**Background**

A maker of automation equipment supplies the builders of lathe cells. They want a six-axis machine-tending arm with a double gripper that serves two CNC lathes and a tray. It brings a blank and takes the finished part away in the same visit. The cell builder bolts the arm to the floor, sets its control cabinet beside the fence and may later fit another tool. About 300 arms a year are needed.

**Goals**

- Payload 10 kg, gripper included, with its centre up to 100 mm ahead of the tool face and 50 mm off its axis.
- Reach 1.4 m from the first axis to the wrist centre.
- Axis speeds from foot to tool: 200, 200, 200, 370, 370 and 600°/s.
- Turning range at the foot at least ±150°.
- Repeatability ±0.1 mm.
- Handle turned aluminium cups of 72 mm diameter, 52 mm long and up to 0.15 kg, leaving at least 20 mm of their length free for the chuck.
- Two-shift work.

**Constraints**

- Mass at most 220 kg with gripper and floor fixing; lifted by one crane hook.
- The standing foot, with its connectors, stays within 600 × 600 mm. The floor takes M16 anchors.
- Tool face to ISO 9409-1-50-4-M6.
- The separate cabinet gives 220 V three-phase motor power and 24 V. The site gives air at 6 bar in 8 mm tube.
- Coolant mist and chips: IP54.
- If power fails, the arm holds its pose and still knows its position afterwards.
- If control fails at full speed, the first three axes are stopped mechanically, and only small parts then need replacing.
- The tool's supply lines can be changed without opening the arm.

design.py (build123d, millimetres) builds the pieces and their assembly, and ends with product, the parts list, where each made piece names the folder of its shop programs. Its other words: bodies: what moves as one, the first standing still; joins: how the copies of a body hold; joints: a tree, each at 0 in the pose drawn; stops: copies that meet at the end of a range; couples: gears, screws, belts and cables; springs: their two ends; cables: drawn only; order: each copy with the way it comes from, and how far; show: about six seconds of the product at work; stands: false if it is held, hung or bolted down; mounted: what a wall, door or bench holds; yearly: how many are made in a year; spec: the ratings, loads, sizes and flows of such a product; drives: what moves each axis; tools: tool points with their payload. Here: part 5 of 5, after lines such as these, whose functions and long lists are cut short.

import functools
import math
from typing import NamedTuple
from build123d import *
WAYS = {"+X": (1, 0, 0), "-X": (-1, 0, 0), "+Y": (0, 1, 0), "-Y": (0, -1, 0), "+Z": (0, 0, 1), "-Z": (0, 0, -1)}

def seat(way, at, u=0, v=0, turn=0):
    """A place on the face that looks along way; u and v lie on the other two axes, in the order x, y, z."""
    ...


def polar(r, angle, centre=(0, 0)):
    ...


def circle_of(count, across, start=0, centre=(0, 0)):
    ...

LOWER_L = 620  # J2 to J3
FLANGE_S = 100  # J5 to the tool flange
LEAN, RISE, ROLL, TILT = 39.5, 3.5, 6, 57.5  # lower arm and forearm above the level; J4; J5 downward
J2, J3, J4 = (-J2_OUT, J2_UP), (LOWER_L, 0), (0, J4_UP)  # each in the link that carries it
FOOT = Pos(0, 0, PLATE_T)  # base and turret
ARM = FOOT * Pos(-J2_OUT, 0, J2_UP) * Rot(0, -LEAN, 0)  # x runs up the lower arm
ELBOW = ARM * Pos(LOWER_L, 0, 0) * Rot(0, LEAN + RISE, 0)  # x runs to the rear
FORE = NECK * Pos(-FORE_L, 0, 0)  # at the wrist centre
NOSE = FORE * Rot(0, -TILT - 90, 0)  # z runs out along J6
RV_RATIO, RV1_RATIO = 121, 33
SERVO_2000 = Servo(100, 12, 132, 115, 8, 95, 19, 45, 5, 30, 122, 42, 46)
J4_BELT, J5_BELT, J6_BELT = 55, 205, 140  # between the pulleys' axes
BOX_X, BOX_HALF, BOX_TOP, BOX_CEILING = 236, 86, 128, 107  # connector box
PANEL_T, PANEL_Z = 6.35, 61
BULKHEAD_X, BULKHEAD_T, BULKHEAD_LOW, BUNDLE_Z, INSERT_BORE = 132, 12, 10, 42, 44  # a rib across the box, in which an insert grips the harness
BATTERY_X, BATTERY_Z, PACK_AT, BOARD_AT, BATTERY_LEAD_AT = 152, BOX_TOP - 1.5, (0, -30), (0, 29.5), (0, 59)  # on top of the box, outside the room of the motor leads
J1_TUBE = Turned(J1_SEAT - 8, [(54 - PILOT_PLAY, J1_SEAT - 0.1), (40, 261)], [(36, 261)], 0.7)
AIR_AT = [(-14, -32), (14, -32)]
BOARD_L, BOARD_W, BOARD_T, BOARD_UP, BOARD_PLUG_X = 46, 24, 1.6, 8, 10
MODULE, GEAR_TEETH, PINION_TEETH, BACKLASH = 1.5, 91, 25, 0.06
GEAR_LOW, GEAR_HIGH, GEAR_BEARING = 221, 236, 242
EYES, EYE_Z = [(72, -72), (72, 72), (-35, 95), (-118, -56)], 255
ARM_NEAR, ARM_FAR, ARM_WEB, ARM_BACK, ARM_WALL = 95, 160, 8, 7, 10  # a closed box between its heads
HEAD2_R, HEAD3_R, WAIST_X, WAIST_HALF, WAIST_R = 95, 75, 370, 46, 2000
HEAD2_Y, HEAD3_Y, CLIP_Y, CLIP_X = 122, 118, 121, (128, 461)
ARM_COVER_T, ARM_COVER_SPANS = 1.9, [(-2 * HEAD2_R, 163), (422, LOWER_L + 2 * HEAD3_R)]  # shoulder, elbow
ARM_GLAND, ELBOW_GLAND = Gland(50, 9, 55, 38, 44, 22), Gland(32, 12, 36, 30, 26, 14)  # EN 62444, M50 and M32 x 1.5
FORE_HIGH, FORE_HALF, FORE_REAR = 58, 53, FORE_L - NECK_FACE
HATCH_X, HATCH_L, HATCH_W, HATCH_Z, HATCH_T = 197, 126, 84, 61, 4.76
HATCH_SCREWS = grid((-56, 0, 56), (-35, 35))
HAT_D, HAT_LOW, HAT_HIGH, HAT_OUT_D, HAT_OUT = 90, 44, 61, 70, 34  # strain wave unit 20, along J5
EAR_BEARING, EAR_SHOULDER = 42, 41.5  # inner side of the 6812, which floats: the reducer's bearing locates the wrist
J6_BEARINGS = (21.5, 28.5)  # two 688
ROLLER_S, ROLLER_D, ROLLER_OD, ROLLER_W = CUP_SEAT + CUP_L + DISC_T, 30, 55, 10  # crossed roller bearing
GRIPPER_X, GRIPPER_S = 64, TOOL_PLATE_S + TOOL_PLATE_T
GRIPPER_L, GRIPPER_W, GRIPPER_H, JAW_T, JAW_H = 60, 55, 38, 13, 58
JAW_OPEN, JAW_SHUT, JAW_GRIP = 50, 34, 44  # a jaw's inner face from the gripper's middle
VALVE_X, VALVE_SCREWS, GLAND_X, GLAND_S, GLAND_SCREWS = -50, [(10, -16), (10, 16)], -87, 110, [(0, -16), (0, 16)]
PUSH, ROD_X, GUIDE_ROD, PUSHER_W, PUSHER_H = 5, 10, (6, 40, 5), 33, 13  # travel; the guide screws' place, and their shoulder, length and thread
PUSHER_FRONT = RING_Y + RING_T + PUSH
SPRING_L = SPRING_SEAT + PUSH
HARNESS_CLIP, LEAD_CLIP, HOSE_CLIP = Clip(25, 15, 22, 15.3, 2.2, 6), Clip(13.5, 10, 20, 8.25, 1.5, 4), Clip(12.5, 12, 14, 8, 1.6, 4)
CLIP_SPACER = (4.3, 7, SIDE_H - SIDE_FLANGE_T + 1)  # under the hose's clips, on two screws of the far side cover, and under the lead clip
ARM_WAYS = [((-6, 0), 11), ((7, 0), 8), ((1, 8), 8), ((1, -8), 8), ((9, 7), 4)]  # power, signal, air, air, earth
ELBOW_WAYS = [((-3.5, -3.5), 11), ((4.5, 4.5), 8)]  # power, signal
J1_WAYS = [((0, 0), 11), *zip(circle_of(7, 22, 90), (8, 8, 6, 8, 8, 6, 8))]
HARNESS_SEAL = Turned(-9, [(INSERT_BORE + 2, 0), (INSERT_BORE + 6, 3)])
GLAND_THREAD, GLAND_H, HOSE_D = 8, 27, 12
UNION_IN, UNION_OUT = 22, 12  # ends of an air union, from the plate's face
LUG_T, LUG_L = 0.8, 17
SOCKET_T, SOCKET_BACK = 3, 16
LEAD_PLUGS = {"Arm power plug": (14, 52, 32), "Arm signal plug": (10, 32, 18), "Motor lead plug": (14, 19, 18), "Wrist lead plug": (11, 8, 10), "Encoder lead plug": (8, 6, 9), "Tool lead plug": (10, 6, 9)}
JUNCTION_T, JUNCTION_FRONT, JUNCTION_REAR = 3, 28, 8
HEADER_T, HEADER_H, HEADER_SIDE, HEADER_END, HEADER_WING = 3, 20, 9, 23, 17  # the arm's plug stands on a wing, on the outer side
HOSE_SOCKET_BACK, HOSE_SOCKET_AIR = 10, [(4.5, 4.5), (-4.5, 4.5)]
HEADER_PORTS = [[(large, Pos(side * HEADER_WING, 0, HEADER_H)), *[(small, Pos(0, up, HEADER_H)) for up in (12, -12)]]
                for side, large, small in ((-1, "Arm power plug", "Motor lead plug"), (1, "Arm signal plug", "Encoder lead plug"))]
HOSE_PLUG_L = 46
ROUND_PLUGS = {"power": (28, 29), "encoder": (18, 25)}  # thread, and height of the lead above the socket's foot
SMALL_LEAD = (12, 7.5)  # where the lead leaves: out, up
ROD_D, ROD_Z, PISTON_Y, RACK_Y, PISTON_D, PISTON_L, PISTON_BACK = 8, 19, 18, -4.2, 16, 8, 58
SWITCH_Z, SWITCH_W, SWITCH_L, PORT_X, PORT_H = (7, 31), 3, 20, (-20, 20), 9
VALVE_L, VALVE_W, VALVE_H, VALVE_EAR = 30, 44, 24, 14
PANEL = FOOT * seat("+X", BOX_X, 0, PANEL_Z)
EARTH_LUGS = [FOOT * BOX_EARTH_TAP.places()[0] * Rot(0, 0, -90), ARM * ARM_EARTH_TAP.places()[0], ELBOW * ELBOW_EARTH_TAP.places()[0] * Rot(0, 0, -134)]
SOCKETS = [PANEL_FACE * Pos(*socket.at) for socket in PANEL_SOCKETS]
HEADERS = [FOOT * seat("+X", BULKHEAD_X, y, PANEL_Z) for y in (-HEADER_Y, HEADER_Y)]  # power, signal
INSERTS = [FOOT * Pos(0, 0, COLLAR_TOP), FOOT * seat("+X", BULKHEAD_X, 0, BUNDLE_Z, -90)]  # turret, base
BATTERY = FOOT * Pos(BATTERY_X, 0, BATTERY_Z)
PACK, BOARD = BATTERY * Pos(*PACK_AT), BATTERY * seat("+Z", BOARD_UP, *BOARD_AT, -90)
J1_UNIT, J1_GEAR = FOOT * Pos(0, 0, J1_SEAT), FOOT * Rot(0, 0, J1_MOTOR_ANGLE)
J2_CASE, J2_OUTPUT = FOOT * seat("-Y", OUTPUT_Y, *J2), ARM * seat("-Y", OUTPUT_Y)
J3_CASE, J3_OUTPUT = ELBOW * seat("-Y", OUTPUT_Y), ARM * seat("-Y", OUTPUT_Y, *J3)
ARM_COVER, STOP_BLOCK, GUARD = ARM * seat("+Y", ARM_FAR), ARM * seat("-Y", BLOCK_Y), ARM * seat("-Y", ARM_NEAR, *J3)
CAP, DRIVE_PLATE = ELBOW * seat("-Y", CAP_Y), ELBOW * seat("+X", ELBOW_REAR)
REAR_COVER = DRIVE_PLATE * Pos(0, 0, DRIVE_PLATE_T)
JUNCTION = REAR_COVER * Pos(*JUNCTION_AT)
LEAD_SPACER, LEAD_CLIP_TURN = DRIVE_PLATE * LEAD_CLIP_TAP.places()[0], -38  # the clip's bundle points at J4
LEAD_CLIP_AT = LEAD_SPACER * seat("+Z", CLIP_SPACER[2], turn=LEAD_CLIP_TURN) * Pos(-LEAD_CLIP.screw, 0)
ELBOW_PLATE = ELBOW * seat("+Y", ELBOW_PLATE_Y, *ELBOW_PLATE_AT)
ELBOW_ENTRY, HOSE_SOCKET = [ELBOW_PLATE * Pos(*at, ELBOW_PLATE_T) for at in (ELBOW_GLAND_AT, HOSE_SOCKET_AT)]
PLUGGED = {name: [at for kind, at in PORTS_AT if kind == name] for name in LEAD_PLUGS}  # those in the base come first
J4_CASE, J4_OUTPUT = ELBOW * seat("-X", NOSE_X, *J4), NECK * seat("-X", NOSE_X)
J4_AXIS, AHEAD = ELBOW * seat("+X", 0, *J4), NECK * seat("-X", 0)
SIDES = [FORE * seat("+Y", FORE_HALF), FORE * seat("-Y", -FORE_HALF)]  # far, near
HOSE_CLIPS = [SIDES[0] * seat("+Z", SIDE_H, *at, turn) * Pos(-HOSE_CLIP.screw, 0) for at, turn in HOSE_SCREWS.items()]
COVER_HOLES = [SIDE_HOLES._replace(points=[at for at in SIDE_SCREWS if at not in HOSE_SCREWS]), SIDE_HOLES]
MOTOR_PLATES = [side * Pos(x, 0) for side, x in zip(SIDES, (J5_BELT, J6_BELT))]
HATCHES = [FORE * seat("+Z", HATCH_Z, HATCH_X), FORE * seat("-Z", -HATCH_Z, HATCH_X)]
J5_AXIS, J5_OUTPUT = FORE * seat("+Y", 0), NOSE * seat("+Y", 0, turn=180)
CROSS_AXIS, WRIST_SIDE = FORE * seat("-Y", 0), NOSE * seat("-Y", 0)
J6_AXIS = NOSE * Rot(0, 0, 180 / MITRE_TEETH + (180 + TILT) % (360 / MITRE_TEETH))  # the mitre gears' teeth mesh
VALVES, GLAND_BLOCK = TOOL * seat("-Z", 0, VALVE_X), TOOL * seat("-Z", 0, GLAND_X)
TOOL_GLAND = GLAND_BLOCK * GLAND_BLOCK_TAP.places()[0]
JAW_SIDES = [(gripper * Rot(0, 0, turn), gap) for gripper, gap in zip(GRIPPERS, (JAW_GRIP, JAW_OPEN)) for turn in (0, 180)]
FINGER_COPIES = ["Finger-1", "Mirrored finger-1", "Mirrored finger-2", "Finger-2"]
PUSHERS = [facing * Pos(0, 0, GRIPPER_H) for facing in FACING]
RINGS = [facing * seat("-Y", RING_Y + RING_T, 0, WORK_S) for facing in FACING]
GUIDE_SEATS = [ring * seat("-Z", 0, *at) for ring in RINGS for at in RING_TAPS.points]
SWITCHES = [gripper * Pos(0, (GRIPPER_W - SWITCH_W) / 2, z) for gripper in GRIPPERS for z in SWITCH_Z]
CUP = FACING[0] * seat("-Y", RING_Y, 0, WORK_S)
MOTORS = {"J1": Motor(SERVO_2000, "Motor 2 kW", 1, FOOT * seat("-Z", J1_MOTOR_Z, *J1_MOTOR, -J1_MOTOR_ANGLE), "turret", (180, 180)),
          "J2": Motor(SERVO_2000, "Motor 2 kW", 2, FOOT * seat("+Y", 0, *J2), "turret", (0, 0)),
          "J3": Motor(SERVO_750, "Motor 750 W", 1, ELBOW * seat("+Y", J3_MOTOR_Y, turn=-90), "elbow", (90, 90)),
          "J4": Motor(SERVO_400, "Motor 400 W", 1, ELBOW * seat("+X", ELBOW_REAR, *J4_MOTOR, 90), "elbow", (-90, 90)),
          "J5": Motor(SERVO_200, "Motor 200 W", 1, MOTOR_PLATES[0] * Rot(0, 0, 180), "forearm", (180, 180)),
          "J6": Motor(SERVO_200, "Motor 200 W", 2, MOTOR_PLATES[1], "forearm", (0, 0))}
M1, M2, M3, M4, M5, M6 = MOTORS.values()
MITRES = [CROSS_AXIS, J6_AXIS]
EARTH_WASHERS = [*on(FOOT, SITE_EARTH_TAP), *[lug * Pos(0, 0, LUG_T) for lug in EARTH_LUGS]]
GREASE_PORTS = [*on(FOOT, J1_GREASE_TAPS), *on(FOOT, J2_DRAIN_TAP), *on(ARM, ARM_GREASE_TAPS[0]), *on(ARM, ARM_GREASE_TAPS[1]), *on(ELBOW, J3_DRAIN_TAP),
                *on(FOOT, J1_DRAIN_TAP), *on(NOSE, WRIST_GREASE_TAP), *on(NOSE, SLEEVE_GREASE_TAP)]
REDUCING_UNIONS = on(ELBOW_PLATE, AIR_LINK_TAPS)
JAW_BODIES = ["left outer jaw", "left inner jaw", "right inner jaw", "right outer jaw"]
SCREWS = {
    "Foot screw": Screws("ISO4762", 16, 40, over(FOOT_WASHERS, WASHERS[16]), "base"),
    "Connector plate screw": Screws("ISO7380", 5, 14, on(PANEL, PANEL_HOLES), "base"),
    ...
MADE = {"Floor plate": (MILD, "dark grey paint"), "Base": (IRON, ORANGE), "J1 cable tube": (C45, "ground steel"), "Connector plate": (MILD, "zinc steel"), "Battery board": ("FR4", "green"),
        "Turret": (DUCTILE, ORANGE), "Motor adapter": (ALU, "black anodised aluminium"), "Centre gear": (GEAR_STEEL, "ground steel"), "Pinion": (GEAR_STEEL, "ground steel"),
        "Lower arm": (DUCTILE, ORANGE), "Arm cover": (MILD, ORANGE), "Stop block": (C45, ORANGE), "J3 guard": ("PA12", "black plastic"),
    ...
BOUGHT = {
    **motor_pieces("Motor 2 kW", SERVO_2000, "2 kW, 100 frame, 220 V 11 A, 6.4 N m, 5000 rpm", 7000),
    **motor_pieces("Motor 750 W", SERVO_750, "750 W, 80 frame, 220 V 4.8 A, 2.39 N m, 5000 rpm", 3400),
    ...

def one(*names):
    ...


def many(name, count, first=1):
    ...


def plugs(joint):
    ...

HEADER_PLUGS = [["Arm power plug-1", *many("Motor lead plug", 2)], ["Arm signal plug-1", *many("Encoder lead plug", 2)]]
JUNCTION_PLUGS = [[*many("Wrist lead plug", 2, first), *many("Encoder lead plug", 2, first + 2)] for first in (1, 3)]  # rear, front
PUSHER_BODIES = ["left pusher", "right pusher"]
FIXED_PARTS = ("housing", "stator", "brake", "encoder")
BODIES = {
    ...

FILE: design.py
    "forearm": one("Forearm", "J4 reducer output", "J4 hub", "J4 cable tube", "Neck", "Forearm pin", "J5 belt", "J6 belt", "J5 reducer housing", "J5 cap", "J5 seal", "Ear bearing outer ring")
    + many("Side cover", 2) + many("Hatch", 2) + many("Hose clip", 2) + many("Hose clip spacer", 2) + many("J4 tube bush", 2) + many("Motor plate", 2) + many("Motor plate washer", 8) + many("Tension block", 2) + many("J5 bearing outer ring", 2),
    "J5 shaft": one("J5 shaft", "J5 spacer", "J5 reducer wave generator", "J5 pulley") + many("J5 bearing inner ring", 2) + many("Key 3", 2) + many("J5 shaft washer", 2),
    "J5 rotor": one("Flanged pulley-2", "Key 5-2"),
    "J6 rotor": one("Flanged pulley-3", "Key 5-3"),
    "wrist": one("Wrist body", "J5 reducer output", "Wrist hub", "Ear bearing inner ring", "J6 carrier", "J6 reducer circular spline", "J6 sleeve", "Flange bearing outer ring", "J6 retainer", "J6 seal")
    + one("Cross seal") + many("Cross bearing outer ring", 2) + many("J6 bearing outer ring", 2) + many("Grease plug", 2, 8) + many("Plug ring", 2, 8),
    "cross shaft": one("Cross shaft", "Circlip", "Mitre gear-1", "Key 2-1", "J6 shaft washer-2", "Plain pulley", "Key 5-4") + many("Cross bearing inner ring", 2),
    "J6 shaft": one("J6 shaft", "J6 spacer", "Mitre gear-2", "Mitre shim", "J6 reducer wave generator", "J6 shaft washer-1", "J6 shaft washer-3") + many("Key 2", 2, 2) + many("J6 bearing inner ring", 2),
    "flange": one("Tool flange", "J6 reducer flexspline", "Clamp disc", "Flange bearing inner ring", "Tool pin", "Tool post", "Tool plate pin", "Tool plate", "Valve block", "Gland block", "Tool gland")
    + many("Gripper body", 2) + many("Jaw switch", 4) + many("Pusher block", 2) + many("Pusher spring", 4),
    **{body: [f"Backing ring-{k}", *many("Guide screw", 2, 2 * k - 1)] for k, body in enumerate(PUSHER_BODIES, 1)},
    **{body: [f"Gripper jaw-{k}", FINGER_COPIES[k - 1]] for k, body in enumerate(JAW_BODIES, 1)},
    "cup": ["Cup-1"],
}
for joint, motor in MOTORS.items():
    BODIES[motor.on] += [motor.part(part) for part in FIXED_PARTS] + plugs(joint)
    BODIES[f"{joint} rotor"].append(motor.part("rotor"))
for name, screws in SCREWS.items():
    shares = screws.bodies if isinstance(screws.bodies, list) else [screws.bodies]
    for k, copy in enumerate(many(name, len(screws.places))):
        BODIES[shares[k * len(shares) // len(screws.places)]].append(copy)


def point(frame, *at):
    return [round(v, 3) for v in (frame * Pos(*at) if at else frame).position]


def heading(frame, way="+Z"):
    return [round(v, 6) for v in (frame * Pos(*(WAYS[way] if isinstance(way, str) else Vector(way).normalized()))).position - frame.position]


def hinge(name, on_body, moves, frame, travel=None, way="+Z"):
    return {"name": name, "type": "hinge", "on": on_body, "moves": moves, "at": point(frame), "axis": heading(frame, way), **({"range": travel} if travel else {})}


def from_pose(low, high, now):
    return [low - now, high - now]


J2_BACK, J3_FOLD = 90 - LEAN, 90 - LEAN - RISE
# The ranges are the controller's. The buffers of J1, J2 and J3 meet 2 to 3 degrees beyond theirs, so they aren't listed as stops; with the links' lengths the
# bare forearm would meet the shoulder at -87 degrees of J3. Far down, the tool can reach the floor and the turret, and folded back the forearm; the controller's
# zones keep it off them, which one range for each axis can't say
JOINTS = [
    hinge("J1", "base", "turret", J1_UNIT, [-170, 170]),
    hinge("J2", "turret", "lower arm", J2_OUTPUT, from_pose(-85, 150, -J2_BACK)),
    hinge("J3", "lower arm", "elbow", J3_CASE, from_pose(-82, 170, -J3_FOLD), "-Z"),
    hinge("J4", "elbow", "forearm", J4_OUTPUT, from_pose(-165, 165, ROLL)),
    hinge("J5", "forearm", "wrist", CROSS_AXIS, from_pose(-135, 135, TILT)),
    hinge("J6", "wrist", "flange", NOSE * Pos(0, 0, ROLLER_S), [-360, 360]),
    hinge("J1 gear", "turret", "J1 gear", FOOT * Pos(0, 0, GEAR_BEARING)),
    hinge("J4 shaft", "elbow", "J4 shaft", J4_AXIS, way="-Z"),
    hinge("J5 shaft", "forearm", "J5 shaft", J5_AXIS * Pos(0, 0, HAT_HIGH), way="-Z"),
    hinge("J6 shaft", "wrist", "J6 shaft", NOSE * Pos(0, 0, J6_BEARINGS[1])),
    hinge("cross shaft", "wrist", "cross shaft", CROSS_AXIS * Pos(0, 0, EAR_BEARING)),
    *[hinge(f"{joint} rotor", motor.on, f"{joint} rotor", motor.at) for joint, motor in MOTORS.items()],
    *[{"name": body, "type": "slide", "on": "flange", "moves": body, "at": point(side, 0, 0, ROD_Z), "axis": heading(side, "+X"), "range": from_pose(JAW_SHUT, JAW_OPEN, gap)}
      for body, (side, gap) in zip(JAW_BODIES, JAW_SIDES)],
    *[{"name": body, "type": "slide", "on": "flange", "moves": body, "at": point(pusher, 0, PUSHER_FRONT, PUSHER_H / 2), "axis": heading(pusher, "+Y"), "range": [0, PUSH]}
      for body, pusher in zip(PUSHER_BODIES, PUSHERS)],
    # The cup is held by the friction of the closed fingers, against the backing ring, and is only loose once they open
    {"name": "cup", "type": "slide", "on": "flange", "moves": "cup", "at": point(CUP), "axis": heading(CUP), "range": [0, 60], "loose": True},
]
COUPLES = [
    {"follows": "J1 gear", "drive": "J1", "ratio": -RV1_RATIO, "between": one("J1 reducer input sleeve", "J1 reducer carrier"), "unit": True},
    {"follows": "J1 rotor", "drive": "J1 gear", "ratio": GEAR_TEETH / PINION_TEETH, "between": one("Pinion", "Centre gear")},
    {"follows": "J2 rotor", "drive": "J2", "ratio": -RV_RATIO, "between": one("J2 reducer input gear", "J2 reducer carrier"), "unit": True},
    {"follows": "J3 rotor", "drive": "J3", "ratio": -RV_RATIO, "between": one("J3 reducer input gear", "J3 reducer carrier"), "unit": True},
    {"follows": "J4 shaft", "drive": "J4", "ratio": -80, "between": one("J4 reducer input", "J4 reducer output"), "unit": True},
    {"follows": "J4 rotor", "drive": "J4 shaft", "between": one("Flanged pulley-1", "J4 pulley"), "belt": "J4 belt-1"},
    {"follows": "J5 shaft", "drive": "J5", "ratio": 81, "between": one("J5 reducer wave generator", "J5 reducer output"), "unit": True},
    {"follows": "J5 rotor", "drive": "J5 shaft", "between": one("Flanged pulley-2", "J5 pulley"), "belt": "J5 belt-1"},
    {"follows": "J6 shaft", "drive": "J6", "ratio": -50, "between": one("J6 reducer wave generator", "J6 reducer flexspline"), "unit": True},
    {"follows": "cross shaft", "drive": "J6 shaft", "ratio": -1, "between": one("Mitre gear-1", "Mitre gear-2")},
    # The cross shaft lies on J5, so the J6 motor turns with J5 too, one to one, and the controller makes up for it; a couple has only one drive
    {"follows": "J6 rotor", "drive": "cross shaft", "between": one("Flanged pulley-3", "Plain pulley"), "belt": "J6 belt-1"},
    {"follows": "left inner jaw", "drive": "left outer jaw", "ratio": 1, "between": one("Gripper jaw-2", "Gripper jaw-1"), "unit": True},
    {"follows": "right inner jaw", "drive": "right outer jaw", "ratio": 1, "between": one("Gripper jaw-3", "Gripper jaw-4"), "unit": True},
]
RATINGS = {"J1": (400, 1000, 200), "J2": (550, 1200, 200), "J3": (220, 500, 200), "J4": (63, 137, 370), "J5": (34, 74, 370), "J6": (16, 34, 600)}  # N m rated and peak, degrees a second
DRIVES = [{"joint": joint, "by": [MOTORS[joint].part("stator"), MOTORS[joint].part("rotor")], "rated": rated, "peak": peak, "speed": speed, "brake": True, **({"with": "J5"} if joint == "J6" else {})}
          for joint, (rated, peak, speed) in RATINGS.items()]
# A gripper's two pistons, at 5 and 6 bar, are listed on its outer jaw; the rack and pinion give each jaw half
DRIVES += [{"joint": f"{side} outer jaw", "by": pair, "rated": 90, "peak": 108, "speed": 100} for side, pair in (("left", one("Gripper body-1", "Gripper jaw-1")), ("right", one("Gripper body-2", "Gripper jaw-4")))]
STOPS = [{"joint": body, "at": end, "between": [f"Gripper jaw-{k}", f"Gripper body-{(k + 1) // 2}"]} for k, (body, (_, gap)) in enumerate(zip(JAW_BODIES, JAW_SIDES), 1) for end in from_pose(JAW_SHUT, JAW_OPEN, gap)]
STOPS += [{"joint": body, "at": end, "between": [copy, f"Pusher block-{k}"]} for k, body in enumerate(PUSHER_BODIES, 1) for end, copy in ((0, f"Guide screw-{2 * k - 1}"), (PUSH, f"Backing ring-{k}"))]
SPRINGS = [{"copy": f"Pusher spring-{k + 1}", "from": ["flange", point(at, 0, 0, SPRING_L)], "to": [PUSHER_BODIES[k // 2], point(at)]} for k, at in enumerate(GUIDE_SEATS)]

PRESSED = {"Floor plate": many("Foot pin", 2), "Base": ["Stop pin-1", "Harness seal-2", "Battery lead bush"], "Stop pin": ["J1 buffer"], "J1 cable tube": many("J1 tube bush", 2),
           "Turret": ["J1 seal", "Input seal", "Harness seal", "Stop pin-2", *many("J2 stop pin", 2)], "Centre gear": ["Gear bearing inner ring"],
           **{f"{joint} stop pin-{k}": [f"{joint} buffer-{k}"] for joint in ("J2", "J3") for k in (1, 2)},
           "Elbow housing": ["Input seal-2", *many("Drive plate pin", 2), *many("J3 stop pin", 2)], "J4 shaft": ["J4 bearing inner ring"], "J4 hub": ["J4 cable tube"], "J4 cable tube": many("J4 tube bush", 2),
           "Forearm": ["Forearm pin"], "J5 cap": ["J5 seal", *many("J5 bearing outer ring", 2)], "J5 shaft": many("J5 bearing inner ring", 2),
           "Wrist hub": ["Ear bearing inner ring", "Cross seal", *many("Cross bearing outer ring", 2)], "Cross shaft": many("Cross bearing inner ring", 2),
           "J6 carrier": many("J6 bearing outer ring", 2), "J6 shaft": many("J6 bearing inner ring", 2), "J6 retainer": ["J6 seal"], "Tool flange": ["Flange bearing inner ring", "Tool pin"],
           "Tool post": ["Tool plate pin"], "Power header": HEADER_PLUGS[0], "Signal header": HEADER_PLUGS[1], "Junction connector": sum(JUNCTION_PLUGS, []), "Hose socket": ["Tool lead plug"],
           **{MOTORS[joint].part(part): [plug] for joint in ("J3", "J4", "J5", "J6") for part, plug in zip(("housing", "encoder"), plugs(joint))}}  # these plugs are pushed on and latch
JOINS = [[*one(piece, host), "press"] for host, pieces in PRESSED.items() for piece in pieces]

# ---------------------------------------------------------------- order of assembly


def put(copies, frame=None, way="+Z", travel=40, **more):
    copies = [copies] if isinstance(copies, str) else copies
    return {"put": [c if c[0] == "@" else one(c)[0] for c in copies], **({"from": heading(frame, way), "travel": travel} if frame else {}), **more}


def put_by(copies, frame, *moves):
    """moves: from its place outward, in the frame."""
    return put(copies, path=[[round(Vector(move).length * v, 3) for v in heading(frame, move)] for move in moves])


def screw(name, count=None, first=1, travel=None):
    screws = SCREWS[name]
    return put(many(name, count or len(screws.places), first), screws.places[first - 1], travel=travel or screws.length + 5)


def grease_steps(count, first):
    return [put(many(name, count, first), GREASE_PORTS[first - 1]) for name in ("Plug ring", "Grease plug")]


def earth_steps(k):
    at = EARTH_WASHERS[k - 1]
    return [*[put(f"Earth lug-{k - 1}", at, travel=10)] * (k > 1), put(f"Earth washer-{k}", at, travel=10), screw("Earth screw", 1, k)]


def rings(name, copy=1):
    return [f"{name} inner ring-{copy}", f"{name} outer ring-{copy}"]


def group(name, *steps):
    return {"group": name, "steps": list(steps)}


def motor_steps(joint, key_copy):
    motor = MOTORS[joint]
    return [put([motor.part(part) for part in (*FIXED_PARTS, "rotor")]), put(key_copy, motor.at, "+X", 10)]


def plug_step(joint, travel=15):
    return put(plugs(joint), MOTORS[joint].at, "-Y", travel)


def arm_cover_steps(name, joint, k):
    return [group(name, put(name), put(f"{joint} gland", ARM_COVER), put(f"Arm gland nut-{k}", ARM_COVER, "-Z")), put(f"@{name}", ARM_COVER)]


def reducer_steps(joint, unit, *more):
    return [put([f"{joint} reducer case", f"{joint} reducer carrier", *more]), put(f"{joint} pilot ring", unit, travel=25), put(f"{joint} face ring", unit, "-Z", 10)]


def wrist_motor_steps(joint, k):
    motor, plate = MOTORS[joint], MOTOR_PLATES[k - 1]
    return [group(f"{joint} motor", *motor_steps(joint, f"Key 5-{k + 1}"), put(f"Motor plate-{k}", plate), screw("Wrist motor screw", 4, 4 * k - 3), put(f"Flanged pulley-{k + 1}", plate), screw("Pulley screw", 1, k + 1)),
            put(f"@{joint} motor", plate, travel=110), put(many("Motor plate washer", 4, 4 * k - 3), plate, travel=10), screw("Motor plate screw", 4, 4 * k - 3),
            put(f"Tension block-{k}", plate), screw("Tension block screw", 2, 2 * k - 1), screw("Jack screw", 1, k)]


def mitre_steps(k):
    at = MITRES[k - 1]
    return [put(f"Key 2-{k}", at, "+X", 10), put(f"Mitre gear-{k}", at, "-Z"), put(f"J6 shaft washer-{k + 1}", at, "-Z"), screw("Mitre gear screw", 1, k)]


def gripper_steps(k):
    return [group(f"gripper {k}", put([f"Gripper body-{k}", *many("Gripper jaw", 2, 2 * k - 1), *many("Jaw switch", 2, 2 * k - 1)]),
                  put(f"Pusher block-{k}", NOSE), screw("Pusher block screw", 2, 2 * k - 1), put(many("Pusher spring", 2, 2 * k - 1), RINGS[k - 1]), put(f"Backing ring-{k}", RINGS[k - 1]),
                  put(many("Guide screw", 2, 2 * k - 1), RINGS[k - 1], "-Z", 55),
                  *[step for n in (2 * k - 1, 2 * k) for step in (put(FINGER_COPIES[n - 1], RINGS[k - 1]), screw("Finger screw", 2, 2 * n - 1))]),
            put(f"@gripper {k}", NOSE, travel=110), screw("Gripper screw", 4, 9 - 4 * k)]


# The base's foot and top, and the joint faces of the plates, covers, J1 motor and adapter, neck and wrist get a bead of flange sealant.
ORDER = [
    put("Floor plate"), put(many("Foot pin", 2), FOOT),
    group("foot", put("Base"), *earth_steps(2), put("Stop pin-1", FOOT), put("J1 buffer", FOOT, travel=50), *grease_steps(1, 7),
          group("tube", put("J1 cable tube"), put("Tube ring", FOOT, "-Z", 10)), put("@tube", FOOT),
          group("turret", put("Turret"), put("J1 seal", FOOT, "-Z", 80), put("Stop pin-2", FOOT, "-Z"), screw("Stop pin screw"), put(many("J2 stop pin", 2), M2.at, travel=60), put(many("J2 buffer", 2), M2.at),
                group("J1 reducer", *reducer_steps("J1", J1_UNIT, "J1 reducer input sleeve"), put("Centre gear", FOOT), screw("Centre gear screw"), put(rings("Gear bearing"), FOOT)),
                put("@J1 reducer", FOOT, "-Z", 80), screw("J1 case screw"), put(many("Eye bolt", len(EYES)), FOOT, travel=25), *grease_steps(2, 1), *grease_steps(1, 3)),
          put("@turret", FOOT, travel=130), screw("J1 output screw", travel=170), put("J1 tube bush-1", FOOT, travel=50), put("J1 tube bush-2", FOOT, "-Z", 150),
          # The leads of J1 and J2 go down the J1 tube, and the arm's harness up it. Their loop is laid while the base is still open below; their far ends wait, coiled, on the turret.
          put(["Power header", "Signal header"], PANEL, travel=120), screw("Header screw", travel=130), put(sum(HEADER_PLUGS, []), PANEL, travel=100),
          put("Harness seal-2", PANEL, travel=120), put("Harness seal-1", FOOT, travel=20)),
    put("@foot", FOOT), put(many("Foot washer", 4), FOOT), screw("Foot screw"), *earth_steps(1),
    put("Battery lead bush", PACK), put("Battery pack", PACK), screw("Battery pack screw"), put(many("Standoff", 2), PACK), put("Battery board", PACK), screw("Board screw"),
    put("Battery gasket", PACK), put("Battery cover", PACK), screw("Battery cover screw"),
    put("Motor adapter", FOOT), screw("Adapter screw"),
    group("J1 motor", *motor_steps("J1", "Key 6-1"), put("Pinion", M1.at, travel=50), put("Pinion washer", M1.at), screw("Pinion screw")),
    put("@J1 motor", FOOT, travel=330), screw("J1 motor screw"),
    put("Input seal", M2.at, travel=60), group("J2 reducer", *reducer_steps("J2", J2_CASE)), put("@J2 reducer", M2.at, travel=50), screw("J2 case screw"),
    group("J2 motor", *motor_steps("J2", "Key 6-2"), put("J2 reducer input gear", M2.at, travel=50), put("Input gear ring-1", M2.at), screw("Input gear screw", 1, 1, 60)),
    put("@J2 motor", M2.at, "-Z", 120), screw("J2 motor screw"),
    group("lower arm", put("Lower arm"), put("Stop block", STOP_BLOCK), screw("Stop block screw"), put("J3 guard", GUARD), screw("J3 guard screw"), put("Drain plug", ARM, "-X", 15)),
    put("@lower arm", ARM_COVER, travel=50), screw("J2 output screw"),
    group("elbow", put("Elbow housing"), put(many("J3 stop pin", 2), M3.at, travel=50), put(many("J3 buffer", 2), M3.at),
          put("Input seal-2", M3.at, travel=50), group("J3 reducer", *reducer_steps("J3", J3_CASE)), put("@J3 reducer", M3.at), screw("J3 case screw"),
          group("J3 motor", *motor_steps("J3", "Key 6-3"), put("J3 reducer input gear", M3.at), put("Input gear ring-2", M3.at), screw("Input gear screw", 1, 2, 60)),
          put("@J3 motor", CAP, travel=170), screw("J3 motor screw"), *grease_steps(1, 6),
          group("J4 reducer", put(["J4 reducer housing", "J4 reducer output", "J4 reducer input"]), put("J4 shaft", J4_AXIS), screw("J4 shaft screw"), put(rings("J4 bearing"), J4_AXIS)),
          put("@J4 reducer", J4_CASE, travel=230), screw("J4 case screw"), put(many("Drive plate pin", 2), J4_AXIS),
          group("drive plate", put("Drive plate"), put("Junction connector", J4_AXIS), screw("Junction screw"),
                group("J4 motor", *motor_steps("J4", "Key 5-1"), put("Flanged pulley-1", M4.at), screw("Pulley screw", 1)),
                put("@J4 motor", J4_AXIS, "-Z"), put(many("J4 motor washer", 4), J4_AXIS), screw("J4 motor screw")),
          put("@drive plate", J4_AXIS, travel=150), screw("Drive plate screw"), put("Key 5-5", J4_AXIS, "+X", 6), put("J4 pulley", J4_AXIS), screw("J4 pulley screw"), put("J4 belt", in_place="wound"),
          group("J4 hub", put("J4 hub"), put("J4 cable tube", J4_AXIS)), put("@J4 hub", AHEAD, travel=260), screw("J4 hub screw"), put("J4 tube bush-1", AHEAD), put("Neck", AHEAD), screw("Neck screw", travel=130),
          put("J4 tube bush-2", J4_AXIS)),
    put("@elbow", CAP, travel=50), screw("J3 output screw"), *grease_steps(2, 4),

    group("forearm", put("Forearm"), put("Forearm pin", FORE, "+X"),
          group("wrist", put("Wrist body"), *grease_steps(1, 8),
                group("J6 cartridge", put("J6 sleeve"), *grease_steps(1, 9), put(rings("Flange bearing"), NOSE), group("retainer", put("J6 retainer"), put("J6 seal", NOSE)), put("@retainer", NOSE), screw("J6 retainer screw"),
                      put("Tool flange", NOSE), put("Clamp disc", NOSE, "-Z"), put(["J6 reducer flexspline", "J6 reducer circular spline"], NOSE, "-Z"), screw("Flexspline screw", travel=45),
                      group("J6 input", put("J6 carrier"), put(rings("J6 bearing"), NOSE, "-Z"), put("J6 spacer", NOSE), put(rings("J6 bearing", 2), NOSE),
                            group("J6 shaft", put("J6 shaft"), put("Key 2-3", J6_AXIS, "+X", 10), put("J6 reducer wave generator", NOSE), put("J6 shaft washer-1", NOSE), screw("J6 shaft screw")),
                            put("@J6 shaft", NOSE), put("Mitre shim", NOSE, "-Z"), *mitre_steps(2)),
                      put("@J6 input", NOSE, "-Z"), screw("J6 spline screw")),
                put("@J6 cartridge", NOSE), screw("J6 sleeve screw")),
          put("@wrist", NOSE, travel=120),
          group("J5 drive", put(["J5 reducer housing", "J5 reducer output", "J5 reducer wave generator"]),
                group("J5 input", put("J5 cap"), put(rings("J5 bearing"), J5_AXIS, "-Z"), put("J5 spacer", J5_AXIS), put(rings("J5 bearing", 2), J5_AXIS), put("J5 seal", J5_AXIS, "-Z"),
                      put("J5 shaft", J5_AXIS, "-Z"), put(many("Key 3", 2), J5_AXIS, "+X", 10),
                      put("J5 pulley", J5_AXIS), put("J5 shaft washer-2", J5_AXIS), screw("J5 shaft screw", 1, 2)),
                put("@J5 input", J5_AXIS), put("J5 shaft washer-1", J5_AXIS, "-Z"), screw("J5 shaft screw", 1)),
          put("@J5 drive", J5_AXIS), screw("J5 case screw"), screw("J5 output screw", travel=100),
          group("cross drive", put("Wrist hub"), put(rings("Ear bearing"), CROSS_AXIS, "-Z"), put(rings("Cross bearing"), CROSS_AXIS, "-Z"), put(rings("Cross bearing", 2), CROSS_AXIS), put("Cross seal", CROSS_AXIS, "-Z"),
                put("Cross shaft", CROSS_AXIS, "-Z", 60), put("Circlip", CROSS_AXIS), *mitre_steps(1), put("Key 5-4", CROSS_AXIS, "+X", 10)),
          put("@cross drive", CROSS_AXIS, travel=60), screw("Wrist hub screw"), put("Plain pulley", CROSS_AXIS), screw("Pulley screw", 1, 4),
          *wrist_motor_steps("J5", 1), *wrist_motor_steps("J6", 2), put(["J5 belt", "J6 belt"], in_place="wound"),
          *[step for k in (1, 2) for step in (put(f"Side cover-{k}", SIDES[k - 1]), screw("Side cover screw", len(COVER_HOLES[k - 1].points), 1 + (k - 1) * len(COVER_HOLES[0].points)))]),
    put("@forearm", AHEAD), *[put_by(many("Forearm screw", 2, first), AHEAD, (0, 0, -38), (out, 0, 0)) for first, out in ((1, -60), (3, 60))],
    # The arm now stands whole, with every cover over a plug still off. The wrist's four leads go in at the lower hatch, and back through J4 to the junction.
    put_by(plugs("J6")[0], FORE, (0, 0, -5), (HATCH_X - 30 - J6_BELT, 0, 0), (0, 0, -40)), put_by(plugs("J6")[1], FORE, (0, 0, -5), (0, -16, 0), (HATCH_X - 30 - J6_BELT, 0, 0), (0, 0, -40)),
    put_by(plugs("J5")[0], FORE, (0, 0, -40)), put_by(plugs("J5")[1], FORE, (0, 0, -5), (0, 26, 0), (0, 0, -40)),
    put(JUNCTION_PLUGS[0], JUNCTION), put("Lead clip spacer", J4_AXIS), put("Lead clip", J4_AXIS), screw("Lead clip screw"),
    # The arm's harness is drawn through the two arm covers and the arm between them, and through the elbow plate.
    plug_step("J1"), plug_step("J2"),
    put_by(plugs("J3")[0], ELBOW, (-5, 0, 0), (0, -20, 0), (-40, 0, 0)), put(plugs("J3")[1], M3.at, "-Y", 15),
    plug_step("J4", 60), put_by(JUNCTION_PLUGS[1], ELBOW, (-14, 0, 0), (0, 60, 0)), *earth_steps(3), *earth_steps(4),
    group("elbow plate", put("Elbow plate"), put("Elbow gland", ELBOW_PLATE), put("Elbow gland nut", ELBOW_PLATE, "-Z"), put(many("Reducing union", 2), ELBOW_PLATE),
          put("Hose socket", ELBOW_PLATE), put("Tool lead plug", ELBOW_PLATE, "-Z")),
    put(many("Harness clip", 2), ARM_COVER), put(many("Clip washer", 2), ARM_COVER), screw("Clip screw"),
    # With every lead plugged and tested, the arm is shut. The elbow plate and the arm covers slide home along the harness, and their glands are then tightened.
    put("@elbow plate", ELBOW_PLATE), screw("Elbow plate screw"), *arm_cover_steps("Arm cover", "J2", 1), *arm_cover_steps("Arm head cover", "J3", 2), screw("Arm cover screw"),
    *[step for k in (1, 2) for step in (put(f"Hatch-{k}", HATCHES[k - 1]), screw("Hatch screw", len(HATCH_SCREWS), 1 + (k - 1) * len(HATCH_SCREWS)))],
    group("rear cover", put("Rear cover"), put("Breather", REAR_COVER, "-Y", 12)), put("@rear cover", REAR_COVER, travel=60), screw("Rear cover screw"), put("Elbow cap", CAP, travel=80), screw("Elbow cap screw"),
    group("connector plate", put("Connector plate"), put(["Power socket", "Signal socket"], PANEL), screw("Power socket screw"), screw("Socket screw"), put(many("Air union", 2), PANEL)),
    put("@connector plate", PANEL), screw("Connector plate screw"),
    # The tool, and its hose, which is coupled from outside.
    put("Tool pin", NOSE), put("Tool post", NOSE), screw("Tool post screw"), put("Tool plate pin", NOSE),
    put("Tool plate", NOSE), screw("Tool plate screw"), *gripper_steps(1), *gripper_steps(2),
    put("Valve block", NOSE, "-Y", 60), *[put_by(f"Valve screw-{k}", VALVES, (0, 0, 32), (0, out, 0)) for k, out in ((1, -60), (2, 60))],
    put("Gland block", NOSE, "-Y", 60), screw("Gland block screw"), put("Tool gland", TOOL_GLAND, travel=15),
    put("Hose plug", HOSE_SOCKET), put(many("Hose clip spacer", 2), SIDES[0]), put(many("Hose clip", 2), SIDES[0]), screw("Hose clip screw"), put("Cup", CUP, travel=60),
]

# ---------------------------------------------------------------- cables


def cable(d, finish, *legs):
    """A leg is a body, its frame and the corners in it; each corner is rounded as widely as its neighbours allow."""
    bodies, path = zip(*[(body, (frame * Pos(*at)).position) for body, frame, *ats in legs for at in ats])
    runs = [b - a for a, b in zip(path, path[1:])]
    bends = [0, *(math.tan(math.radians(a.get_angle(b)) / 2) for a, b in zip(runs, runs[1:])), 0]
    room = [run.length / max(a + b, 1e-6) for run, a, b in zip(runs, bends, bends[1:])]
    through = [(bodies[0], path[0], runs[0])]
    for k in range(1, len(runs)):
        reach = bends[k] * min(room[k - 1], room[k], 110)
        through += [(bodies[k], path[k] - runs[k - 1].normalized() * reach, runs[k - 1]), (bodies[k], path[k] + runs[k].normalized() * reach, runs[k])]
    through.append((bodies[-1], path[-1], runs[-1]))
    through = [a for a, b in zip(through, through[1:]) if (b[1] - a[1]).length > 1] + through[-1:]
    return {"d": d, "finish": finish, "through": [[body, [round(v, 1) for v in at], [round(v, 3) for v in way.normalized()]] for body, at, way in through]}


def least_bend(d):
    return 3 * d + 0.5


def to_plug(joint, kind, lead_in=30):
    """The last leg of a motor's cable."""
    motor = MOTORS[joint]
    out, up = (ROUND_PLUGS[kind][0] + 4, ROUND_PLUGS[kind][1]) if motor.servo is SERVO_2000 else SMALL_LEAD
    return motor.on, motor.plug(kind), (out + lead_in, 0, up), (out, 0, up)


def from_header(name, k, way):
    """From the inner side of a plug in the base, to the line of one of the inserts' ways."""
    ((x, y), d), (across, _, high) = J1_WAYS[way], LEAD_PLUGS[name]
    at = (FOOT.inverse() * PLUGGED[name][k] * Pos(0, 0, high - across / 2)).position
    return [(at.X, at.Y - math.copysign(across / 2, at.Y), at.Z), (at.X, y, BUNDLE_Z + x), (at.X - least_bend(d), y, BUNDLE_Z + x)]


def over_air_tubes(name, k, way):
    """From the back of a plug in the base, across the two air tubes, to a way on their other side."""
    (x, y), at = J1_WAYS[way][0], (FOOT.inverse() * PLUGGED[name][k] * Pos(0, 0, LEAD_PLUGS[name][2])).position
    return [tuple(at), (at.X + 16, at.Y, at.Z), (at.X + 27, -9, at.Z - 3), (at.X - 3, y, BUNDLE_Z + x)]


def from_union(at, way):
    x, y = J1_WAYS[way][0]
    end = BOX_X + PANEL_T - UNION_IN
    return [(end + 6, at[0], PANEL_Z + at[1]), (end - 18, at[0], PANEL_Z + at[1]), (BULKHEAD_X + 36, y, BUNDLE_Z + x)]


# Between its two inserts the harness lies loose, with no clip or tie, and its sleeve is greased. It makes one turn round the base's room before it rises
# through the J1 tube, so J1 twists it by 170 degrees each way over 820 mm
LOOP_START_X, LOOP_END_Z, LOOP_R = 105, 110, 95  # the turn's first corner, on the insert's axis; its last, on J1; those along the wall
LOOP_CORNERS = [(65, 70, 75), (LOOP_R, 115, 55), (LOOP_R, 185, 35), (LOOP_R, 225, 25), (LOOP_R, 275, 20), (LOOP_R, 315, 15), (60, 5, 40), (20, 50, 75)]  # radius, angle, height


def round_base(x, y):
    """One lead's corners in the loop. It keeps its place in the bundle, which lies untwisted with J1 at 0."""
    loop = [(*polar(r, angle), z) for r, angle, z in LOOP_CORNERS]
    middle = [Vector(at) for at in ((BULKHEAD_X - BULKHEAD_T / 2, 0, BUNDLE_Z), (LOOP_START_X, 0, BUNDLE_Z), *loop, (0, 0, LOOP_END_Z), (0, 0, J1_TUBE.start))]
    ways = [(b - a).normalized() for a, b in zip(middle, middle[1:])]
    path = [middle[0] + Vector(0, y, x)]
    for corner, come, go in zip(middle[1:], ways, ways[1:]):
        mitre = come + go
        path.append(path[-1] + come * ((corner - path[-1]).dot(mitre) / come.dot(mitre)))
    return [tuple(at) for at in path]


def up_j1(start, way, *corners_):
    """Through the insert in the base, round the loop, up the J1 tube and through the insert in the turret."""
    x, y = J1_WAYS[way][0]
    return [("base", FOOT, *start, *round_base(x, y), (x, y, J1_TUBE.start)),
            ("turret", INSERTS[0], (x, y, HARNESS_SEAL.start), (x, y, HARNESS_SEAL.end)), ("turret", FOOT, (x, y, corners_[0]), *corners_[1:])]


def pigtail(k, finish):
    """The cores from a header to its socket, drawn as one, with slack for taking off the connector plate"""
    side, end = (2 * k - 1) * HEADER_WING, LEAD_PLUGS[HEADER_PORTS[k][0][0]][1] / 2 + 2
    return cable(5, finish, ("base", HEADERS[k], (side, -end, 14), (side, -end - 20, 14), (side, -end - 20, 66)), ("base", SOCKETS[k], (0, 0, -44), (0, 0, -SOCKET_BACK)))


# Outside each of the lower arm's glands the harness makes a bow, which stands still with the turret or the elbow. So J2 and J3 only twist it, by 118 degrees each
# way over 550 mm and by 126 over 450, and nothing that moves comes near it
HARNESS_Y, OVER_SCREWS, GLAND_TIP, TWIST_Y, BOW_Y, BOW_Z = CLIP_Y + HARNESS_CLIP.up, 2, ARM_FAR + ARM_COVER_T + ARM_GLAND.high, 245, 300, 345
SHOULDER_LANES, ELBOW_LANES = [(0, 0, 0), (20, -2, 11), (0, 11, -10), (37, -9, -8)], [4, -5, -12, 7, 0]  # of each lead in the two bows
WRIST_SPREAD, JACKET_END = 2.9, 8  # of the wrist's leads in their bundle; where the arm's cables fan out, inside the elbow gland


def up_arm(start, way, k):
    """Through J1, round to the gland on J2, and up the lower arm under its clips."""
    ((u, v), d), (a, b, c) = ARM_WAYS[k], SHOULDER_LANES[k]
    y, head = HARNESS_Y + u, HARNESS_Y + u + OVER_SCREWS
    return [*up_j1(start, way, BOW_Z + c, (a - 20, BOW_Y + b, BOW_Z + c)), ("turret", ARM, (u, BOW_Y + b, v), (u, TWIST_Y, v)),
            ("lower arm", ARM, (u, GLAND_TIP, v), (u, head + least_bend(d), v), (u, head, v), (HEAD2_R - 15, head, v), (CLIP_X[0] - 20, y, v), (CLIP_X[1], y, v))]


def over_j3(k, end):
    """Out of the gland on J3, and back to a point on the elbow's far side."""
    ((u, v), d), bow, (x1, y1, z1) = ARM_WAYS[k], BOW_Y + ELBOW_LANES[k], point(ELBOW.inverse() * end)
    x, y = LOWER_L - u, HARNESS_Y + u
    return [("lower arm", ARM, (x, y, v), (x, y + least_bend(d), v), (x, GLAND_TIP, v)), ("elbow", ARM, (x, TWIST_Y, v), (x, bow, v)), ("elbow", ELBOW, (x1, bow, z1), (x1, y1, z1))]


def jacket_end(k):
    return ELBOW_ENTRY * Pos(*ELBOW_WAYS[k][0], JACKET_END)


def to_port(name, k, lead_in):
    """The last leg of a lead that enters its plug from behind."""
    high = LEAD_PLUGS[name][2]
    return "elbow", PLUGGED[name][k], (0, 0, high + lead_in), (0, 0, high)


def tail(finish, angle, straight, corners_, end):
    """The cores of one motor, encoder or the tool, in a sleeve from the end of the power or the signal cable's jacket to a plug of their own."""
    k, d = {POWER: (0, 4.5), SIGNAL: (1, 3)}[finish]
    at = polar((ELBOW_WAYS[k][1] - d) / 2, angle)
    return cable(d, finish, ("elbow", jacket_end(k), (*at, 0), (*at, -straight)), ("elbow", ELBOW, *corners_), end)


def air_link(union, port):
    """Behind the elbow plate, from a reducing union to the hose's socket."""
    depth = UNION_IN + 15
    return cable(4, AIR, ("elbow", union, (0, 0, 6 - UNION_IN), (0, 0, -UNION_IN), (0, 0, -depth)), ("elbow", HOSE_SOCKET, (*port, -depth), (*port, -HOSE_SOCKET_BACK), (*port, 6 - HOSE_SOCKET_BACK)))


def wrist_lead(joint, kind, lane, port):
    """From its plug on the junction, through the lead clip and the hollow J4, to a motor in the forearm."""
    (a, b), (d, finish, name) = (WRIST_SPREAD * k for k in lane), {"power": (5.5, POWER, "Wrist lead plug"), "encoder": (5, SIGNAL, "Encoder lead plug")}[kind]
    y, high = (FORE.inverse() * MOTORS[joint].plug(kind)).position.Y, CLIP_SPACER[2] + LEAD_CLIP.up + b
    return cable(d, finish, ("elbow", PLUGGED[name][port], (0, 0, LEAD_PLUGS[name][2]), (0, 0, high - JUNCTION_REAR)), ("elbow", LEAD_CLIP_AT, (a, LEAD_CLIP.band, LEAD_CLIP.up + b)),
                 ("elbow", REAR_COVER * seat("+Z", 0, *J4, LEAD_CLIP_TURN), (a, -b, high), (a, -b, high - least_bend(d)), (a, -b, 0)),
                 ("forearm", FORE, (FORE_REAR + 40, a, -b), (FORE_REAR - 18, 0.35 * y, -18 - b), (FORE_REAR - 33, y, -37.5)), to_plug(joint, kind, 2))


def from_valves(d, finish, start, end, out):
    (x0, z0), (x1, y1, z1) = start, end
    return cable(d, finish, ("flange", NOSE, (x0, VALVE_W / 2, z0), (x0, out, z0), (x1, out, z1), (x1, y1, z1)))


POWER, SIGNAL, AIR, GREY, EARTH = "black rubber", "green rubber", "blue plastic", "#8e9094 plastic", "yellow green plastic"
POLES = [("red plastic", -1), ("black plastic", 1)]  # of the backup, and each one's pin in the board's plugs
HOSE_LANES = circle_of(3, 4.8, 90)
PORTS = [(x + u, GRIPPER_W / 2 + PORT_H, GRIPPER_S + ROD_Z) for x in (-GRIPPER_X, GRIPPER_X) for u in PORT_X]
# Rails. All but the backup come from the cabinet, which is left out. Each of these is fused there, and its two-channel stop circuit takes the torque off all six drives and drops the brakes.
#   Motor power: six drives, 220 V three-phase, by the power socket; each drive limits its peak current to spare the reducer. J1 and J2 11 A (22 A peak) on 4 x 1.5 mm2;
#     J3 4.8 A (10.5 A) on 4 x 0.75, J4 2.8 A (5.6 A) and J5, J6 1.5 A (3 A) on 4 x 0.3 mm2, in the arm's power cable. This fans out in the elbow, with no joint, to the plugs on
#     the J3 and J4 motors and on the junction, from which J5 and J6 have their own leads.
#   Peak current against the contacts' rating, from the cabinet on: J1 and J2 22 A through 23, 26 and 35 A; J3 10.5 A and J4 5.6 A through 13, 13 and 15 A;
#     J5 and J6 3 A through 13, 13, 5, 5 and 15 A. No contact carries more than half its rating for long.
#   Brakes: 24 V 3.2 A from the cabinet's supply through six relays, a pair in each motor's power lead. J1, J2 0.8 A; J3 0.5 A; J4 to J6 0.35 A.
#   Encoders: 5 V 0.9 A and an RS-485 pair from each drive, by the signal socket. J1 and J2 have their own leads; J3 to J6 share the arm's signal cable.
#   Backup: 3.6 V 0.4 mA from the battery pack through the fuse, resistor and diode of the battery board, to the signal header and with the encoder leads.
#     The pack lies under a cover of its own, with nothing but its 3.6 V, so it is changed with the controller on.
#   Tool: 24 V 0.5 A from the cabinet's I/O board, two outputs for the valves and four inputs for the jaw switches, in the signal cable and the grey hose.
#   Air: 6 bar by two unions and two 8 mm tubes to the elbow plate, then 4 mm by the hose socket and the grey hose to the valves: one is the supply, the other takes the exhaust back.
#   Earth: the site's and the power socket's each have a screw in the base's casting. Turret, elbow and forearm have theirs through their
#     motors' earth wires; the lower arm, which carries no motor, has a lug and a wire of its own to a lug on the elbow.
#   Contacts: the power socket has the phases of J1 and J2 and the earth on its 7 of 23 A, and 30 on its 40 of 13 A; the signal socket 6 x 4, the tool's 8 and two screens, 34 of 41.
#     Their shells differ, so the cables can't be swapped. The arm's power cable has 24, its signal cable 16, the backup pair, the tool's 8 and a screen.
# The grey hose belongs to the tool, and is plugged to the elbow plate. It runs along the far side, clear of the fork in which the wrist swings. With it on, a program keeps
#   J6 within half a turn each way; the range listed for it is the bare arm's. Its bow over the neck is 600 long, of which J4 takes less than 525 round the neck, and its loop
#   at the wrist 650, of which J5 and J6 take 565.
# The arm's cables and the leads of J1 and J2 are PUR torsion cables for robots, rated for 360 degrees a metre each way; the air tubes are soft polyurethane, 8 x 5.
# They run together in one braided sleeve, which isn't drawn. The wrist's four leads are torsion cables of the same rating
CABLES = [
    pigtail(0, POWER), pigtail(1, SIGNAL),
    cable(8, POWER, *up_j1(from_header("Motor lead plug", 0, 5), 5, 340, (70, -25, 365)), to_plug("J1", "power", 22)),
    cable(6, POWER, *up_j1(from_header("Encoder lead plug", 0, 6), 6, 325, (95, 20, 360), (90, -10, 440)), to_plug("J1", "encoder", 45)),
    cable(8, GREY, *up_j1(from_header("Motor lead plug", 1, 4), 4, 420, (-14, -18, 512)), to_plug("J2", "power", 40)),
    cable(6, GREY, *up_j1(over_air_tubes("Encoder lead plug", 1, 3), 3, 420, (-26, -20, 500)), to_plug("J2", "encoder", 50)),
    cable(11, POWER, *up_arm(from_header("Arm power plug", 0, 0), 0, 0), *over_j3(0, jacket_end(0))),
    cable(8, SIGNAL, *up_arm(from_header("Arm signal plug", 0, 7), 7, 1), *over_j3(1, jacket_end(1))),
    *[cable(8, AIR, *up_arm(from_union(at, way), way, k), *over_j3(k, union * Pos(0, 0, UNION_OUT - 6))) for at, way, k, union in zip(AIR_AT, (2, 1), (2, 3), REDUCING_UNIONS)],
    tail(POWER, 135, 43, [(-67, 44, 151), (-22, 32, 140), (-24, 22, 96), (-54, -8, 70)], to_plug("J3", "power", 34)),
    tail(POWER, 225, 8, [(-79, 66, 194)], to_plug("J4", "power", 16)),
    tail(POWER, 45, 26, [(-52, 50, 187)], to_port("Wrist lead plug", 2, 8)),
    tail(POWER, 315, 18, [(-50, 54, 198)], to_port("Wrist lead plug", 3, 8)),
    tail(SIGNAL, 99, 32, [(-51, 49, 151), (-16, 40, 139), (-18, 24, 98), (-45, -8, 76), (-54, -41, 0)], to_plug("J3", "encoder", 30)),
    tail(SIGNAL, 243, 21, [(-68, 55, 179)], to_plug("J4", "encoder", 14)),
    tail(SIGNAL, 27, 21, [(-52, 52, 172)], to_port("Encoder lead plug", 4, 8)),
    tail(SIGNAL, 315, 14, [(-47, 56, 185)], to_port("Encoder lead plug", 5, 8)),
    tail(SIGNAL, 171, 18, [(-80, 56, 170), (-105, 42, 196)], to_port("Tool lead plug", 0, 21)),
    *map(air_link, REDUCING_UNIONS, HOSE_SOCKET_AIR),
    wrist_lead("J5", "power", (1, 1), 0), wrist_lead("J6", "power", (-1, 1), 1), wrist_lead("J6", "encoder", (1, -1), 2), wrist_lead("J5", "encoder", (-1, -1), 3),
    cable(HOSE_D, GREY, ("elbow", HOSE_SOCKET, *[(0, 0, HOSE_PLUG_L + out) for out in (-12, 0, 22)]), ("elbow", ELBOW, (-85, 251, 246), (-213, 355, 236)),
          ("forearm", HOSE_CLIPS[0], (0, 80, HOSE_CLIP.up), (0, 0, HOSE_CLIP.up), (0, -15, HOSE_CLIP.up)), ("forearm", HOSE_CLIPS[1], *[(0, along, HOSE_CLIP.up) for along in (24, 6, -6, -99)]),
          ("forearm", FORE, (70, 272, 36), (127, 277, -83)), ("flange", FORE, (141, 72, -160)), ("flange", TOOL_GLAND, (0, 0, GLAND_H + 42), (0, 0, GLAND_H), (0, 0, 0))),
    *[cable(4, finish, ("flange", NOSE, (GLAND_X, y, GLAND_S + z), (VALVE_X - VALVE_L / 2, y, GLAND_S + z))) for finish, (y, z) in zip((AIR, AIR, SIGNAL), HOSE_LANES)],
    *[from_valves(4, AIR, (VALVE_X - 9 + 6 * k, 112 + 4 * (k % 2)), port, 48 + 2 * (k % 2)) for k, port in enumerate(PORTS)],
    *[from_valves(2.5, POWER, (VALVE_X + 9 - 6 * k, 123), point(NOSE.inverse() * switch, 0, SWITCH_W / 2, 0), 38 + 3 * k) for k, switch in enumerate(SWITCHES)],
    *[cable(1.5, finish, ("base", PACK, (7.2, 5 * pin + 15, 16), (7.2, 5 * pin + 15, 27)), ("base", BOARD, (BOARD_PLUG_X, pin, 19), (BOARD_PLUG_X, pin, BOARD_T))) for finish, pin in POLES],
    *[cable(1.5, finish, ("base", BOARD, (-BOARD_PLUG_X, pin, BOARD_T), (-BOARD_PLUG_X, pin, 19)), ("base", BATTERY * Pos(*BATTERY_LEAD_AT), (0.8 * pin, 0, 27), (0.8 * pin, 0, -28)),
            ("base", HEADERS[1], (2 * pin, HEADER_END + 8, 18), (2 * pin, HEADER_END, 18))) for finish, pin in POLES],
    cable(4, EARTH, ("base", EARTH_LUGS[0], (LUG_L, 0, 2.5), (LUG_L + 28, 0, 6), (LUG_L + 28, 0, 46)), ("base", SOCKETS[0], (12, -11, -44), (12, -11, -SOCKET_BACK))),
    cable(4, EARTH, ("lower arm", EARTH_LUGS[1], (LUG_L, 0, 2.5), (LUG_L + 15, 0, 2.5)), ("lower arm", ARM, (535, HARNESS_Y + 9, 18)),
          *over_j3(4, EARTH_LUGS[2] * Pos(LUG_L + 14, 0, 2.5)), ("elbow", EARTH_LUGS[2], (LUG_L, 0, 2.5))),
]

product = {
    "name": "Six-axis machine-tending arm with a double gripper",
    "yearly": 300,
    "pieces": {**{name: {"folder": name.lower().replace(" ", "_"), "material": material, "finish": finish} for name, (material, finish) in MADE.items()}, **BOUGHT},
    "bodies": BODIES,
    "joins": JOINS,
    "joints": JOINTS,
    "couples": COUPLES,
    "stops": STOPS,
    "springs": SPRINGS,
    "drives": DRIVES,
    "tools": [{"on": "Tool flange-1", "at": point(NOSE, 0, 0, FLANGE_S + 100), "payload_kg": 10}],
    "cables": CABLES,
    "order": ORDER,
    "show": [{"move": {"J1": -35, "J2": 45, "J3": 40, "J4": -ROLL, "J5": -45}, "seconds": 1.4}, {"move": {"J2": 70, "J3": 75, "J5": -TILT}, "seconds": 0.7},
             {"move": {"right outer jaw": JAW_GRIP - JAW_OPEN}, "seconds": 0.3}, {"move": {"J2": 45, "J3": 40, "J6": 180}, "seconds": 0.9},
             {"move": {"J1": 150, "J2": 30, "J3": 25, "J4": 85, "J5": 10}, "seconds": 2.6}, {"move": {"right outer jaw": 0}, "seconds": 0.3},
             {"move": {"J1": 0, "J2": 0, "J3": 0, "J4": 0, "J5": 0, "J6": 0}, "seconds": 2}],  # moves with a cup stay under 3 m/s2 along its axis
    "stands": False,
    "mounted": ["Floor plate-1"],  # by eight M16 anchors, which belong to the site
    "spec": {"grams": 197000, "ip": 54, "mates": [["Tool flange-1", "PCD 50"]]},
}
